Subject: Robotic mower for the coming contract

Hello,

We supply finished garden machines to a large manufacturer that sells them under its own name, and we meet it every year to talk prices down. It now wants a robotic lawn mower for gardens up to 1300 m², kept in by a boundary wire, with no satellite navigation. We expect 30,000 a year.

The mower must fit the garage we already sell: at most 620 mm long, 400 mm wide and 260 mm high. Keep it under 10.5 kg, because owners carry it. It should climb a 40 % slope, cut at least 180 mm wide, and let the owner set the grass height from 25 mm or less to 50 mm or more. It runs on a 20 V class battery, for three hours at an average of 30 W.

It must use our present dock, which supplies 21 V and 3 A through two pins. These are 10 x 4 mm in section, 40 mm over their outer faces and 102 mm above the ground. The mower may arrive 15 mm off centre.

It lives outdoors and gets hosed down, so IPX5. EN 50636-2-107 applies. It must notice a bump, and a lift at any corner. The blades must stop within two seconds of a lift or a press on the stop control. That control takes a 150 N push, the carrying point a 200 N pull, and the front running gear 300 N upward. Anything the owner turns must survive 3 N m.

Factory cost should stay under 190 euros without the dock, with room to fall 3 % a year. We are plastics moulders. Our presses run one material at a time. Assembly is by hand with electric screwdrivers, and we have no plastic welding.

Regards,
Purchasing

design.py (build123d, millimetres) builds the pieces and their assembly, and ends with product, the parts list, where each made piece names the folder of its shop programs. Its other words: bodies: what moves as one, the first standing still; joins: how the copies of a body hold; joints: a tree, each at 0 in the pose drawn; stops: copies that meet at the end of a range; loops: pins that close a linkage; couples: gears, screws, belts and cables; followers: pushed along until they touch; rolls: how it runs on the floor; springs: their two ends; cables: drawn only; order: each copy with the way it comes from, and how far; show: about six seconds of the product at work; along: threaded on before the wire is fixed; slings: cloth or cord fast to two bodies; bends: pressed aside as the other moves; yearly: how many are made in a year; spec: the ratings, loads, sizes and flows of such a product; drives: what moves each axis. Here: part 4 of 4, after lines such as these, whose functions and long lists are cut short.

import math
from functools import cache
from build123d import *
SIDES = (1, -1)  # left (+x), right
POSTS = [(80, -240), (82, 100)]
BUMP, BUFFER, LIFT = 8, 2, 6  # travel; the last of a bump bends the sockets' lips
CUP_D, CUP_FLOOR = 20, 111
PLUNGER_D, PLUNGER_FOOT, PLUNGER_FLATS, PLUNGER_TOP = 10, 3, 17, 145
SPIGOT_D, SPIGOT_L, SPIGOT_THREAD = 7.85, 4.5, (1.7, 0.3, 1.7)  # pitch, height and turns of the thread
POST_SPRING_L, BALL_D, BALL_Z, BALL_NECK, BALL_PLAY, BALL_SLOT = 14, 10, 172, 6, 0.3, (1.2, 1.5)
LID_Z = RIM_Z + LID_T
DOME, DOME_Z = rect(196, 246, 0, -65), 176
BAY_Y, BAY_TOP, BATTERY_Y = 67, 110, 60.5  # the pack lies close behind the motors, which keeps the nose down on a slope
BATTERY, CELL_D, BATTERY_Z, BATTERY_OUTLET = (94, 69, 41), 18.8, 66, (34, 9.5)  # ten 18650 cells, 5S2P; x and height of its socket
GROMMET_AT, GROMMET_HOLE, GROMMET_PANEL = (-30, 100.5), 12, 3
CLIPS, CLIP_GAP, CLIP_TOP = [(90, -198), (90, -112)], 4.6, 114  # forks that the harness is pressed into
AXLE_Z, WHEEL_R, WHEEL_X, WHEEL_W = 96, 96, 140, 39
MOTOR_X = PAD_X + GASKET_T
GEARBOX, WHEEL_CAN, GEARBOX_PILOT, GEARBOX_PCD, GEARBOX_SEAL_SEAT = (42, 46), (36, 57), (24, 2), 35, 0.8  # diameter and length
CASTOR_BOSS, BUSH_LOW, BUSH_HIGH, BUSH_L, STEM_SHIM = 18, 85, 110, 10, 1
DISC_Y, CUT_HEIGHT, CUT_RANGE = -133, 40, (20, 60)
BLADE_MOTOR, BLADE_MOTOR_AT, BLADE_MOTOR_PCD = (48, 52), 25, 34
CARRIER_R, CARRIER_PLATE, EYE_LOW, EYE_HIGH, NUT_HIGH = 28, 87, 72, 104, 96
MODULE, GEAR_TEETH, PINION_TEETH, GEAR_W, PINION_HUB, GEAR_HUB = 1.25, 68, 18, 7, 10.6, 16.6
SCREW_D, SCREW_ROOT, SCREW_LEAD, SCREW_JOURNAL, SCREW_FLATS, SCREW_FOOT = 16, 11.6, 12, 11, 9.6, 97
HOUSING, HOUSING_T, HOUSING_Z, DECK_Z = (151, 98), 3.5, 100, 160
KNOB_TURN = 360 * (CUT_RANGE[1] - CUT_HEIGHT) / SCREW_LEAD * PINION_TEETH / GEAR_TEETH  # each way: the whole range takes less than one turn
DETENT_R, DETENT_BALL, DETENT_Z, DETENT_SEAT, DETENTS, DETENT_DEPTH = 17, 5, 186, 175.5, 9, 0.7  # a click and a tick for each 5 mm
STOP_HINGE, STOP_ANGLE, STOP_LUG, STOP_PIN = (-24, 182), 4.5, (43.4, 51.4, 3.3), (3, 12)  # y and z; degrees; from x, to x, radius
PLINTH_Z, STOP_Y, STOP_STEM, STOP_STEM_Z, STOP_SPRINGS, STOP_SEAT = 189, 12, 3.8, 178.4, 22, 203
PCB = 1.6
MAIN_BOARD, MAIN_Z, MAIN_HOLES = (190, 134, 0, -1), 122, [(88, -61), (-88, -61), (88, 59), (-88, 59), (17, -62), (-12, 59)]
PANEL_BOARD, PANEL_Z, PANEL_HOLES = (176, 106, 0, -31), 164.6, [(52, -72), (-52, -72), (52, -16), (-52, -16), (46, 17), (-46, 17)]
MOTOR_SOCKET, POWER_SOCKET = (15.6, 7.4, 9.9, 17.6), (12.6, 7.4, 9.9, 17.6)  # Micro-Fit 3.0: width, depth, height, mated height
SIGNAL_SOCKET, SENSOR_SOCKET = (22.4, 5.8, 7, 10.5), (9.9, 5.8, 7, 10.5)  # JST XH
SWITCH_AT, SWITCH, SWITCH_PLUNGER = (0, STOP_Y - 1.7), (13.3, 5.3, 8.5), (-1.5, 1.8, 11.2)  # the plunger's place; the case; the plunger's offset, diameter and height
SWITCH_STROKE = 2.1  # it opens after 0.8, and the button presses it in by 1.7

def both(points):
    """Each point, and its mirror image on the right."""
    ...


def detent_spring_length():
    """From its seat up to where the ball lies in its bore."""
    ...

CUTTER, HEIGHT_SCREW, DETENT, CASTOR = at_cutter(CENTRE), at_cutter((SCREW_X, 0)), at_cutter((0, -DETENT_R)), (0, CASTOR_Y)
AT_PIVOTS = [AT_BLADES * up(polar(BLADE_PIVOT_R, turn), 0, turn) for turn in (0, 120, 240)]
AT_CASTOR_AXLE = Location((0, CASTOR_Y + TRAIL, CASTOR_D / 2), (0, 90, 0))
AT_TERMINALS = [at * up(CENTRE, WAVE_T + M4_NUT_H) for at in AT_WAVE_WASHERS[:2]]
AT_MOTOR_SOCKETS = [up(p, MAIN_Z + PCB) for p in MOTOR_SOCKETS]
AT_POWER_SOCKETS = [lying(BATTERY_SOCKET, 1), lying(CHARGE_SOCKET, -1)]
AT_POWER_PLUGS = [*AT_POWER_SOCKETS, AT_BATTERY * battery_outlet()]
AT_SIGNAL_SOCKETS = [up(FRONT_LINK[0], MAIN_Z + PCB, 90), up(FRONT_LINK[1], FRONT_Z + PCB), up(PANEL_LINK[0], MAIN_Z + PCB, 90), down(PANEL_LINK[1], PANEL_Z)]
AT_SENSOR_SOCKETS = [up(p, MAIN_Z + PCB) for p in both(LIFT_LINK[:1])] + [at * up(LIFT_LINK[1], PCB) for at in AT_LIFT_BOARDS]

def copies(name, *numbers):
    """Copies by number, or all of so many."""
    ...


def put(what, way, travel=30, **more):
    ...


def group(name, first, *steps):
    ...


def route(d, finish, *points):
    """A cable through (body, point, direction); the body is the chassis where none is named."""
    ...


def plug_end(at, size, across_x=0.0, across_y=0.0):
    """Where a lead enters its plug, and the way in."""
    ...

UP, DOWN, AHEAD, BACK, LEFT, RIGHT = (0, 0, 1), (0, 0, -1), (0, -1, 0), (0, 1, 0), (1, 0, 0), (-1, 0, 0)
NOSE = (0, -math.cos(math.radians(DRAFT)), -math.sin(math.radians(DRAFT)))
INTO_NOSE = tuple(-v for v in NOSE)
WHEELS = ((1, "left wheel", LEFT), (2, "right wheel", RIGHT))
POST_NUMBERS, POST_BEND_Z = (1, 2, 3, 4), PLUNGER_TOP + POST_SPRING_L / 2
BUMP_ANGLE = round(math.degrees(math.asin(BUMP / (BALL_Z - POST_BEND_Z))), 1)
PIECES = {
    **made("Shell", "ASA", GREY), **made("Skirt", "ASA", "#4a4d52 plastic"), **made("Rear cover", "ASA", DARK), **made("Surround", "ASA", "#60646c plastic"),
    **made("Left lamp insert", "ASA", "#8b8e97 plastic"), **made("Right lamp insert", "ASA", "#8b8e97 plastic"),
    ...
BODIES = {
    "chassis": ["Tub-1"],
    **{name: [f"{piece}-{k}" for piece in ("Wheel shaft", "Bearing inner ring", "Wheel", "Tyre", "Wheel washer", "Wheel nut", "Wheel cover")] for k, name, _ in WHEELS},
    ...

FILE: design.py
JOINS = [
    *([f"{a}-{k}", f"{b}-{k}", how] for k in (1, 2) for a, b, how in (
        ("Bearing outer ring", "Motor mount", "press"), ("Shaft seal", "Motor mount", "press"), ("Bearing inner ring", "Wheel shaft", "press"),
        ("Tyre", "Wheel", "overmould"), ("Wheel cover", "Wheel", "snap"))),
    *([f"Lift magnet-{k}", f"Plunger-{k}", "glue"] for k in POST_NUMBERS),
    *([f"{a}-{k}", b, how] for k in (1, 2) for a, b, how in (("Guide rod", "Tub-1", "press"), ("Stop pin", "Lid-1", "press"), ("Bump magnet", "Shell-1", "glue"))),
    *([insert, "Disc-1", "press"] for insert in copies("Disc insert", 3)),  # knurled, and set hot
    *([f"Post socket-{k}", "Shell-1" if k < 3 else "Rear cover-1", "glue"] for k in POST_NUMBERS),
    *([f"Post spring-{k}", f"{end}-{k}", "press"] for k in POST_NUMBERS for end in ("Plunger", "Ball head")),  # its end coils are screwed onto the spigots
    *([f"{kind} plug-{k}", f"{kind} socket-{k}", "snap"] for kind, count in (("Motor", 3), ("Power", 2), ("Signal", 4), ("Sensor", 4)) for k in range(1, count + 1)),
    *([socket, "Main board-1", "solder"] for socket in (*copies("Motor socket", 3), *copies("Power socket", 2), *copies("Signal socket", 1, 3), *copies("Sensor socket", 2))),
    *([f"Sensor socket-{k + 2}", f"Lift board-{k}", "solder"] for k in (1, 2)),
    ["Signal socket-2", "Front board-1", "solder"], *([part, "Panel board-1", "solder"] for part in ("Signal socket-4", "Display-1", "Stop switch-1")),
    ["Left lamp insert-1", "Shell-1", "glue"], ["Right lamp insert-1", "Shell-1", "glue"], ["Keypad-1", "Lid-1", "glue"], ["Display lens-1", "Lid-1", "glue"],
    ["Keypad-1", "Display lens-1", "glue"], ["Battery pad-1", "Battery-1", "glue"], ["Castor clip-1", "Castor stem-1", "snap"],
    ["Vent membrane-1", "Lid-1", "glue"], ["Power plug-3", "Battery-1", "snap"], ["Lower bush-1", "Tub-1", "press"], ["Upper bush-1", "Tub-1", "press"],
    ["Pinion-1", "Height screw-1", "press"]]

JOINTS = [
    *({"name": name, "type": "hinge", "on": "chassis", "moves": name, "at": [way[0] * MOTOR_X, 0, AXLE_Z], "axis": LEFT} for _, name, way in WHEELS),
    {"name": "castor swivel", "type": "hinge", "on": "chassis", "moves": "castor", "at": [*CASTOR, BUSH_LOW], "axis": UP},
    {"name": "castor wheel", "type": "hinge", "on": "castor", "moves": "castor wheel", "at": [*AT_CASTOR_AXLE.position], "axis": LEFT},
    {"name": "knob", "type": "hinge", "on": "chassis", "moves": "knob", "at": [*CUTTER, DOME_Z], "axis": UP, "range": [-KNOB_TURN, KNOB_TURN], "holds_by": ["Detent ball-1", "Knob-1"]},
    {"name": "height screw", "type": "hinge", "on": "chassis", "moves": "height screw", "at": [*HEIGHT_SCREW, DECK_Z], "axis": UP},
    {"name": "cut height", "type": "slide", "on": "chassis", "moves": "carrier", "at": [*CUTTER, CUT_HEIGHT + CARRIER_PLATE], "axis": UP, "range": [z - CUT_HEIGHT for z in CUT_RANGE]},
    {"name": "detent", "type": "slide", "on": "chassis", "moves": "detent", "at": [*DETENT, DETENT_Z], "axis": UP, "range": [-DETENT_DEPTH - 0.1, 0]},
    {"name": "disc", "type": "hinge", "on": "carrier", "moves": "disc", "at": [*CUTTER, CUT_HEIGHT + BLADE_MOTOR_AT], "axis": UP},
    *({"name": f"blade {k}", "type": "hinge", "on": "disc", "moves": f"blade {k}", "at": [*at.position], "axis": UP} for k, at in enumerate(AT_PIVOTS, 1)),
    {"name": "stop", "type": "hinge", "on": "chassis", "moves": "stop button", "at": [0, *STOP_HINGE], "axis": RIGHT, "range": [0, STOP_ANGLE]},
    {"name": "switch", "type": "slide", "on": "chassis", "moves": "switch plunger", "at": [*SWITCH_AT, PANEL_Z + PCB + SWITCH_PLUNGER[2]], "axis": DOWN, "range": [0, SWITCH_STROKE]},
    # Each plunger slides by itself, each post bends any way, and all four carry the bodywork on balls: one slide, and hinges for a bump from ahead or behind
    {"name": "lift", "type": "slide", "on": "chassis", "moves": "plungers", "at": [*POSTS[0], LID_Z], "axis": UP, "range": [0, LIFT]},
    *({"name": "bump" if k == 1 else f"post {k}", "type": "hinge", "on": "plungers", "moves": f"post {k}", "at": [*p, POST_BEND_Z], "axis": RIGHT, "flexes": f"Post spring-{k}",
       "range": [-BUMP_ANGLE, BUMP_ANGLE]} for k, p in enumerate(both(POSTS), 1)),
    {"name": "float", "type": "hinge", "on": "post 1", "moves": "bodywork", "at": [*POSTS[0], BALL_Z], "axis": LEFT, "range": [-BUMP_ANGLE, BUMP_ANGLE]}]

SPRINGS = [
    *({"copy": f"Lift spring-{k}", "from": ["plungers", [*p, CUP_FLOOR + PLUNGER_FOOT]], "to": ["chassis", [*p, LID_Z]]} for k, p in enumerate(both(POSTS), 1)),
    *({"copy": f"Post spring-{k}", "from": ["plungers", [*p, PLUNGER_TOP]], "to": [f"post {k}", [*p, PLUNGER_TOP + POST_SPRING_L]]} for k, p in enumerate(both(POSTS), 1)),
    *({"copy": f"Stop spring-{k}", "from": ["chassis", [*p, PLINTH_Z]], "to": ["stop button", [*p, STOP_SEAT]]} for k, p in enumerate(both([(STOP_SPRINGS, STOP_Y)]), 1)),
    {"copy": "Detent spring-1", "from": ["chassis", [*DETENT, DETENT_SEAT]], "to": ["detent", [*DETENT, DETENT_SEAT + detent_spring_length()]]}]

ORDER = [
    {"put": ["Tub-1"]},
    put("Grommet-1", DOWN, 60), put("Lower bush-1", DOWN), put("Upper bush-1", UP, 40), put("Castor seal-1", UP, 40),
    group("castor", "Castor fork-1", put("Castor stem-1", UP), put("Stem nut-1", DOWN, 50)),
    group("castor wheel", "Castor wheel-1", put("Axle sleeve-1", LEFT, 40)),
    put("@castor", DOWN, 60), put("Castor shim-1", UP, 40), put("Castor clip-1", RIGHT, path=[[-16, 0, 0], [0, 0, 40]]),
    put("@castor wheel", DOWN, 60), put("Axle washer-1", LEFT), put("Axle bolt-1", LEFT, 70), put("Axle washer-2", RIGHT), put("Axle nut-1", RIGHT),
    put(copies("Contact seal", 2), NOSE), put("Charge funnel-1", NOSE), put(copies("Charge contact", 2), NOSE, 40), put(copies("Contact stud", 2), NOSE, 50),
    *(put(copies(name, 2), INTO_NOSE, path=[[0, 12, 0.3], [0, 0, 45]]) for name in ("Contact washer", "Wave washer", "Contact nut", "Ring terminal", "Lock nut")),
    put("Nose weight-1", UP, 40), put(copies("Weight screw", 2), UP, 50),
    put("Cutter bellows-1", DOWN, 60), put("Bellows ring-1", UP, 40), put(copies("Guide rod", 2), UP, 60),
    group("cutter", "Carrier-1", put("Motor seal-1", UP, 80), put(["Blade motor-1", "Spindle-1"], UP, 100), put(copies("Motor screw", 3), DOWN),
          put("Height screw-1", UP, 60, lead=SCREW_LEAD, at=[*HEIGHT_SCREW, DECK_Z])),
    put("@cutter", UP, 130), put("Cutter housing-1", UP, 80), put(copies("Housing screw", 4), UP, 80), put("Pinion-1", UP),
    *(step for k, name, way in WHEELS for step in (
        group(f"{name} drive", f"Motor mount-{k}", put([f"Bearing outer ring-{k}", f"Bearing inner ring-{k}"], (-way[0], 0, 0)),
              put([f"Bearing shim-{k}", *copies("Gearbox seal", *range(4 * k - 3, 4 * k + 1))], (-way[0], 0, 0)),
              put([f"Gear motor-{k}", f"Wheel shaft-{k}"], (-way[0], 0, 0), 70), put(f"Shaft seal-{k}", way, 60),
              put(copies("Gearbox screw", *range(4 * k - 3, 4 * k + 1)), way), put(f"Motor gasket-{k}", (-way[0], 0, 0), 110)),
        put(f"@{name} drive", way, 120), put(copies("Mount screw", *range(4 * k - 3, 4 * k + 1)), way))),
    group("front board", "Front board-1", put("Signal socket-2", UP)), put("@front board", UP, 50), put(copies("Front board screw", 3), UP, 50),
    *(step for k in (1, 2) for step in (group(f"lift board {k}", f"Lift board-{k}", put(f"Sensor socket-{k + 2}", UP)), put(f"@lift board {k}", UP, 50))),
    put(copies("Lift board screw", 4), UP, 50),
    group("main board", "Main board-1", put([*copies("Motor socket", 3), *copies("Power socket", 2), *copies("Signal socket", 1, 3), *copies("Sensor socket", 2)], UP)),
    put("@main board", UP), put(copies("Main board screw", 6), UP), put([*copies("Motor plug", 3), *copies("Signal plug", 3), *copies("Sensor plug", 4)], UP, 40),
    put("Power plug-1", BACK, path=[[0, 10, 0], [0, 0, 30]]), put("Power plug-2", AHEAD, path=[[0, -10, 0], [0, 0, 50]]),
    group("panel", "Panel board-1", put("Display-1", UP), put(["Stop switch-1", "Switch plunger-1"], UP), put("Signal socket-4", DOWN), put("Signal plug-4", DOWN)),
    group("lid", "Lid-1", put("Display lens-1", UP), put("Keypad-1", UP), put("Vent membrane-1", UP),
          put("Stop boot-1", UP), put(copies("Stop spring", 2), UP), put("Stop button-1", UP, 40), put("Stop pin-1", LEFT), put("Stop pin-2", RIGHT),
          put("Knob seal-1", UP), put("Detent spring-1", UP), put("Detent ball-1", UP), put("Knob-1", UP, 40), put("Knob gear-1", DOWN, 60), put("Knob screw-1", DOWN, 60),
          put("@panel", DOWN, 60), put(copies("Panel screw", 6), DOWN, 60),
          *(put(copies(name, 3, 4), way, 60) for name, way in (("Contact seal", UP), ("Contact stud", UP), ("Wave washer", DOWN), ("Lock nut", DOWN)))),
    put("Lid seal-1", UP, 80), put("@lid", UP, 100), put(copies("Lid screw", 12), UP),
    # Each post is screwed together on the bench, with its plunger held by the flats, and goes into the lid as one
    put(copies("Cap seal", 4), UP),
    *(step for k, p in enumerate(both(POSTS), 1) for step in (
        group(f"post {k}", f"Plunger-{k}", put(f"Lift magnet-{k}", DOWN), put(f"Lift spring-{k}", UP, 50), put(f"Post cap-{k}", UP, 50),
              *(put(f"{name}-{k}", UP, 40, lead=SPIGOT_THREAD[0], at=[*p, BALL_Z]) for name in ("Post spring", "Ball head")), put(f"Post bellows-{k}", UP, 50)),
        put(f"@post {k}", UP, 40))),
    put(copies("Cap screw", 12), UP, 50),
    put("Guard-1", DOWN, 60), put(copies("Guard screw", 3), DOWN, 50), put("Hub-1", DOWN, 50), put("Hub washer-1", DOWN), put("Hub screw-1", DOWN),
    group("disc", "Disc-1", put(copies("Disc insert", 3), DOWN)), put("@disc", DOWN), put(copies("Disc screw", 3), DOWN), put(copies("Blade", 3), DOWN), put(copies("Blade screw", 3), DOWN),
    *(step for k, name, way in WHEELS for step in (
        group(name, f"Wheel-{k}", put(f"Tyre-{k}", way, in_place="poured")), put(f"@{name}", way, 50),  # the tyre is injected over the wheel in its mould
        put(f"Wheel washer-{k}", way), put(f"Wheel nut-{k}", way), put(f"Wheel cover-{k}", way))),
    group("bodywork", "Shell-1", put(["Left lamp insert-1", "Right lamp insert-1"], UP), put(copies("Bump magnet", 2), DOWN, 100),
          put("Surround-1", DOWN, 120), put(copies("Surround screw", 4), DOWN, 120), put("Rear cover-1", DOWN, 200), put(copies("Cover screw", 4), DOWN, 150),
          put(copies("Post socket", 4), DOWN, 120), put("Skirt-1", DOWN, 80), put(copies("Skirt screw", 6), DOWN, 100)),
    put("@bodywork", UP, 200), put("Handle-1", DOWN), put(copies("Handle screw", 4), UP, 40),
    group("battery", "Battery-1", put("Battery pad-1", UP), put("Power plug-3", RIGHT)),
    put("@battery", DOWN, 60), put("Battery gasket-1", DOWN), put("Battery cover-1", DOWN), put(copies("Battery screw", 6), DOWN)]

CLIP_X = CLIPS[0][0]
BLADE_LEAD = (0, DISC_Y + 11, CUT_HEIGHT + BLADE_MOTOR_AT + BLADE_MOTOR[1])
CONTACT_LEADS = [tuple(round(v, 1) for v in (at * Location((17, 0, 1.65))).position) for at in AT_TERMINALS]
CABLES = [
    *(route(5, "black rubber", ((s * 18, -WHEEL_CAN[0] / 2 + 0.5, AXLE_Z + 2), AHEAD), ((s * 38, -55, 102), (s * 0.6, -0.8, 0.1)), ((s * 59, -78, 128), UP), ((s * 59, -78, 141), UP),
            ((s * 46.5, -67.5, 157), (s * -0.77, 0.64, 0)), plug_end(at, MOTOR_SOCKET)) for s, at in zip(SIDES, AT_MOTOR_SOCKETS)),
    route(5, "black rubber", ("carrier", BLADE_LEAD, UP), ("carrier", (0, DISC_Y + 27, BLADE_LEAD[2] + 16), BACK), ((19, -40, 150), (0.3, 1, 0.4)), ((18, -14, 156), (-0.6, 0.8, 0)),
          ((-9, -18, 157), (-0.5, -0.87, 0)), ((-5, -41, 157), (0.3, -1, 0)), plug_end(AT_MOTOR_SOCKETS[2], MOTOR_SOCKET)),
    *(route(d, colour, (plug_end(AT_POWER_PLUGS[2], POWER_SOCKET, pole, -v * 1.5)[0], RIGHT), ((-10, GROMMET_AT[1] + pole * 0.9, BATTERY_Z + BATTERY_OUTLET[1] + v * 1.3), RIGHT),
            *(((GROMMET_AT[0] + a, GROMMET_AT[1] + b, z), UP) for z in (BAY_TOP - 12, BAY_TOP + 6)),
            ((GROMMET_AT[0] - pole, GROMMET_AT[1] - 12, MAIN_Z + 5.3 - v * 1.5), AHEAD), plug_end(AT_POWER_SOCKETS[0], POWER_SOCKET, pole, -v * 1.5))
      for d, colour, pole, v, (a, b) in (*((2.2, colour, 1.5 * (u + 1), v, (-u * 1.15, -v * 1.15)) for v, colour in ((1, "black plastic"), (-1, "red plastic")) for u in SIDES),
                                         (0.9, "yellow plastic", -3, 1, (2.4, 0)))),
    *(route(2.2, colour, *start, ((48, -240, z + 6), BACK), ((72, -216, z + 2), (1, 0.3, 0)), *(((CLIP_X, y, z), BACK) for _, y in CLIPS), plug_end(AT_POWER_SOCKETS[1], POWER_SOCKET, 3, v))
      for colour, z, v, start in (("red plastic", 107.5, 1.5, [(CONTACT_LEADS[0], LEFT), ((48, -286, 110), BACK)]),
                                  ("black plastic", 105, -1.5, [(CONTACT_LEADS[1], RIGHT), ((-44, -291, 107), BACK), ((-25, -277, 112), LEFT), ((28, -273, 112), (1, 0.2, 0))]))),
    route(4, "grey plastic", (plug_end(AT_SIGNAL_SOCKETS[1], SIGNAL_SOCKET)[0], UP), ((-49, -229, 129), (-0.65, 0.76, 0)), ((-74, -216, 118), (-0.8, 0.3, -0.5)),
          *(((-CLIP_X, y, 110), BACK) for _, y in CLIPS), ((-84, -76, 134), (0.15, 0.7, 0.7)), ((-80, -44, 148), BACK), plug_end(AT_SIGNAL_SOCKETS[0], SIGNAL_SOCKET)),
    *(route(1.3, colour, (plug_end(low, SENSOR_SOCKET, pole)[0], UP), ((s * 76 + pole, 72, 128.5), (-s * 0.7, -0.7, 0)),
            *(((high.position.X + pole, y, z), way) for y, z, way in ((57, 128.5, AHEAD), (51, 134.5, UP), (46.5, 139, AHEAD))), plug_end(high, SENSOR_SOCKET, pole))
      for s, high, low in zip(SIDES, AT_SENSOR_SOCKETS, AT_SENSOR_SOCKETS[2:]) for colour, pole in (("red plastic", -2.5), ("white plastic", 0), ("black plastic", 2.5))),
    # The panel's lead is 280 long and lies in a loop, so that the lid can lie beside the tub while it is plugged in
    route(4, "grey plastic", (plug_end(AT_SIGNAL_SOCKETS[2], SIGNAL_SOCKET)[0], UP), ((69, 15, 150), (-0.77, 0.64, 0)), ((40, 36, 150), RIGHT), ((-44, 36, 148), RIGHT),
          ((-60, 20, 146), AHEAD), ((-44, 4, 143), LEFT), ((12, -5, 139), (1, -0.1, 0)), plug_end(AT_SIGNAL_SOCKETS[3], SIGNAL_SOCKET))]

product = {
    "name": "Robotic lawn mower, 1300 m2",
    "yearly": 30000,
    "pieces": PIECES,
    "bodies": BODIES,
    "joins": JOINS,
    "joints": JOINTS,
    "drives": [*({"joint": name, "by": [f"Gear motor-{k}", f"Wheel shaft-{k}"], "rated": 3, "peak": 4.5, "speed": 270} for k, name, _ in WHEELS),
               {"joint": "disc", "by": ["Blade motor-1", "Spindle-1"], "rated": 0.15, "peak": 0.25, "speed": 19200}],
    "stops": [{"joint": "cut height", "at": CUT_RANGE[0] - CUT_HEIGHT, "between": ["Carrier-1", "Tub-1"]},
              {"joint": "cut height", "at": CUT_RANGE[1] - CUT_HEIGHT, "between": ["Carrier-1", "Cutter housing-1"]},
              *({"joint": "stop", "at": at, "between": ["Stop button-1", "Lid-1"]} for at in (0, STOP_ANGLE)),
              *({"joint": "bump", "at": way * BUMP_ANGLE, "between": ["Post socket-1", "Post cap-1"]} for way in SIDES),
              {"joint": "lift", "at": 0, "between": ["Plunger-1", "Lid-1"]}, *({"joint": "lift", "at": LIFT, "between": met} for met in (["Plunger-1", "Post cap-1"], ["Handle-1", "Tub-1"]))],
    "loops": [{"between": ["bodywork", f"post {k}"], "type": "ball", "at": [*p, BALL_Z], "axis": LEFT} for k, p in enumerate(both(POSTS)[1:], 2)],
    "couples": [{"follows": "height screw", "drive": "knob", "ratio": -GEAR_TEETH / PINION_TEETH, "between": ["Pinion-1", "Knob gear-1"]},
                {"follows": "cut height", "drive": "height screw", "ratio": -SCREW_LEAD / 360, "between": ["Carrier-1", "Height screw-1"]}],
    "followers": [{"joint": "detent", "between": ["Detent ball-1", "Knob-1"], "toward": 1}, {"joint": "switch", "between": ["Switch plunger-1", "Stop button-1"], "toward": -1}],
    "springs": SPRINGS,
    "bends": [[f"Post socket-{k}", f"Post cap-{k}"] for k in POST_NUMBERS],
    "slings": [["Cutter bellows-1", "chassis", "carrier"], ["Stop boot-1", "chassis", "stop button"], *([f"Post bellows-{k}", "chassis", f"post {k}"] for k in POST_NUMBERS)],
    "rolls": {"along": AHEAD, "wheels": [["left wheel", "Tyre-1"], ["right wheel", "Tyre-2"], ["castor wheel", "Castor wheel-1"]]},
    # Rails, all on the main board:
    #   battery rail, 18 V (21 V full), 12 A fuse: from the pack by two red and two black wires, through the main switch, a P-channel FET. The power key turns it on and the controller
    #     holds it; a long press, a flat pack or a watchdog reset lets it drop, and then only leakage flows
    #   charge, 21 V and 3 A from the dock's regulated supply: nose contacts, 5 A fuse, shunt with its monitor, charge switch, diode. The pack's thermistor comes in by the yellow wire
    #   motor rail, 18 V, 9.6 A peak: from the battery rail through a second P-channel switch, which needs both the controller and the stop latch. The stop switch's opening contact
    #     clears that latch in every state, and only the start key sets it again; the controller reads the latch and both of the switch's contacts
    #   5 V, 0.1 A: step-down converter, for gate buffers and current limits;  3.3 V, 0.6 A: step-down converter, for controller, radio, display and sensors; the dock feeds both too
    # Wheel motors (2 A peak each, cut at 3) and blade motor (5.6 A peak, cut at 7): a three-phase stage each, which also brakes, with an amplifier on its shunt; one eight-core lead each for phases and Hall sensors
    # Boundary coils and the Hall sensors of front lift: front board, by the grey lead along the right wall.  Those of rear lift: a lift board and three thin wires each
    # Stop switch, keys, display, the two three-axis Hall sensors of bump and the rain studs: panel board, by the grey lead under the lid.  Tilt sensor and beeper: main board
    "cables": CABLES,
    "order": ORDER,
    "show": [{"move": {"knob": -KNOB_TURN * 0.6}, "seconds": 1.2},
             {"move": {"roll": 500, "disc": 3600}, "seconds": 2, "steady": True},
             {"move": {"bump": BUMP_ANGLE, "disc": 4100}, "seconds": 0.3, "steady": True},
             {"move": {"roll": 200, "bump": 0, "castor swivel": 180, "disc": 6000}, "seconds": 1.3, "steady": True},
             {"move": {"stop": STOP_ANGLE, "disc": 6480}, "seconds": 0.6},
             {"move": {"stop": 0, "lift": LIFT}, "seconds": 0.6}],
    "spec": {"size": [560, 360, 230], "grams": 9300, "volts": 20, "watts": 30, "run_hours": 3,
             "ip": 45,  # IPX5: no digit is stated for solids
             "loads": [{"joint": "stop", "newtons": 150}, {"on": "Handle-1", "newtons": 200, "way": UP},
                       {"on": "Castor wheel-1", "newtons": 300, "way": UP}, {"joint": "knob", "newton_metres": 3}]}}
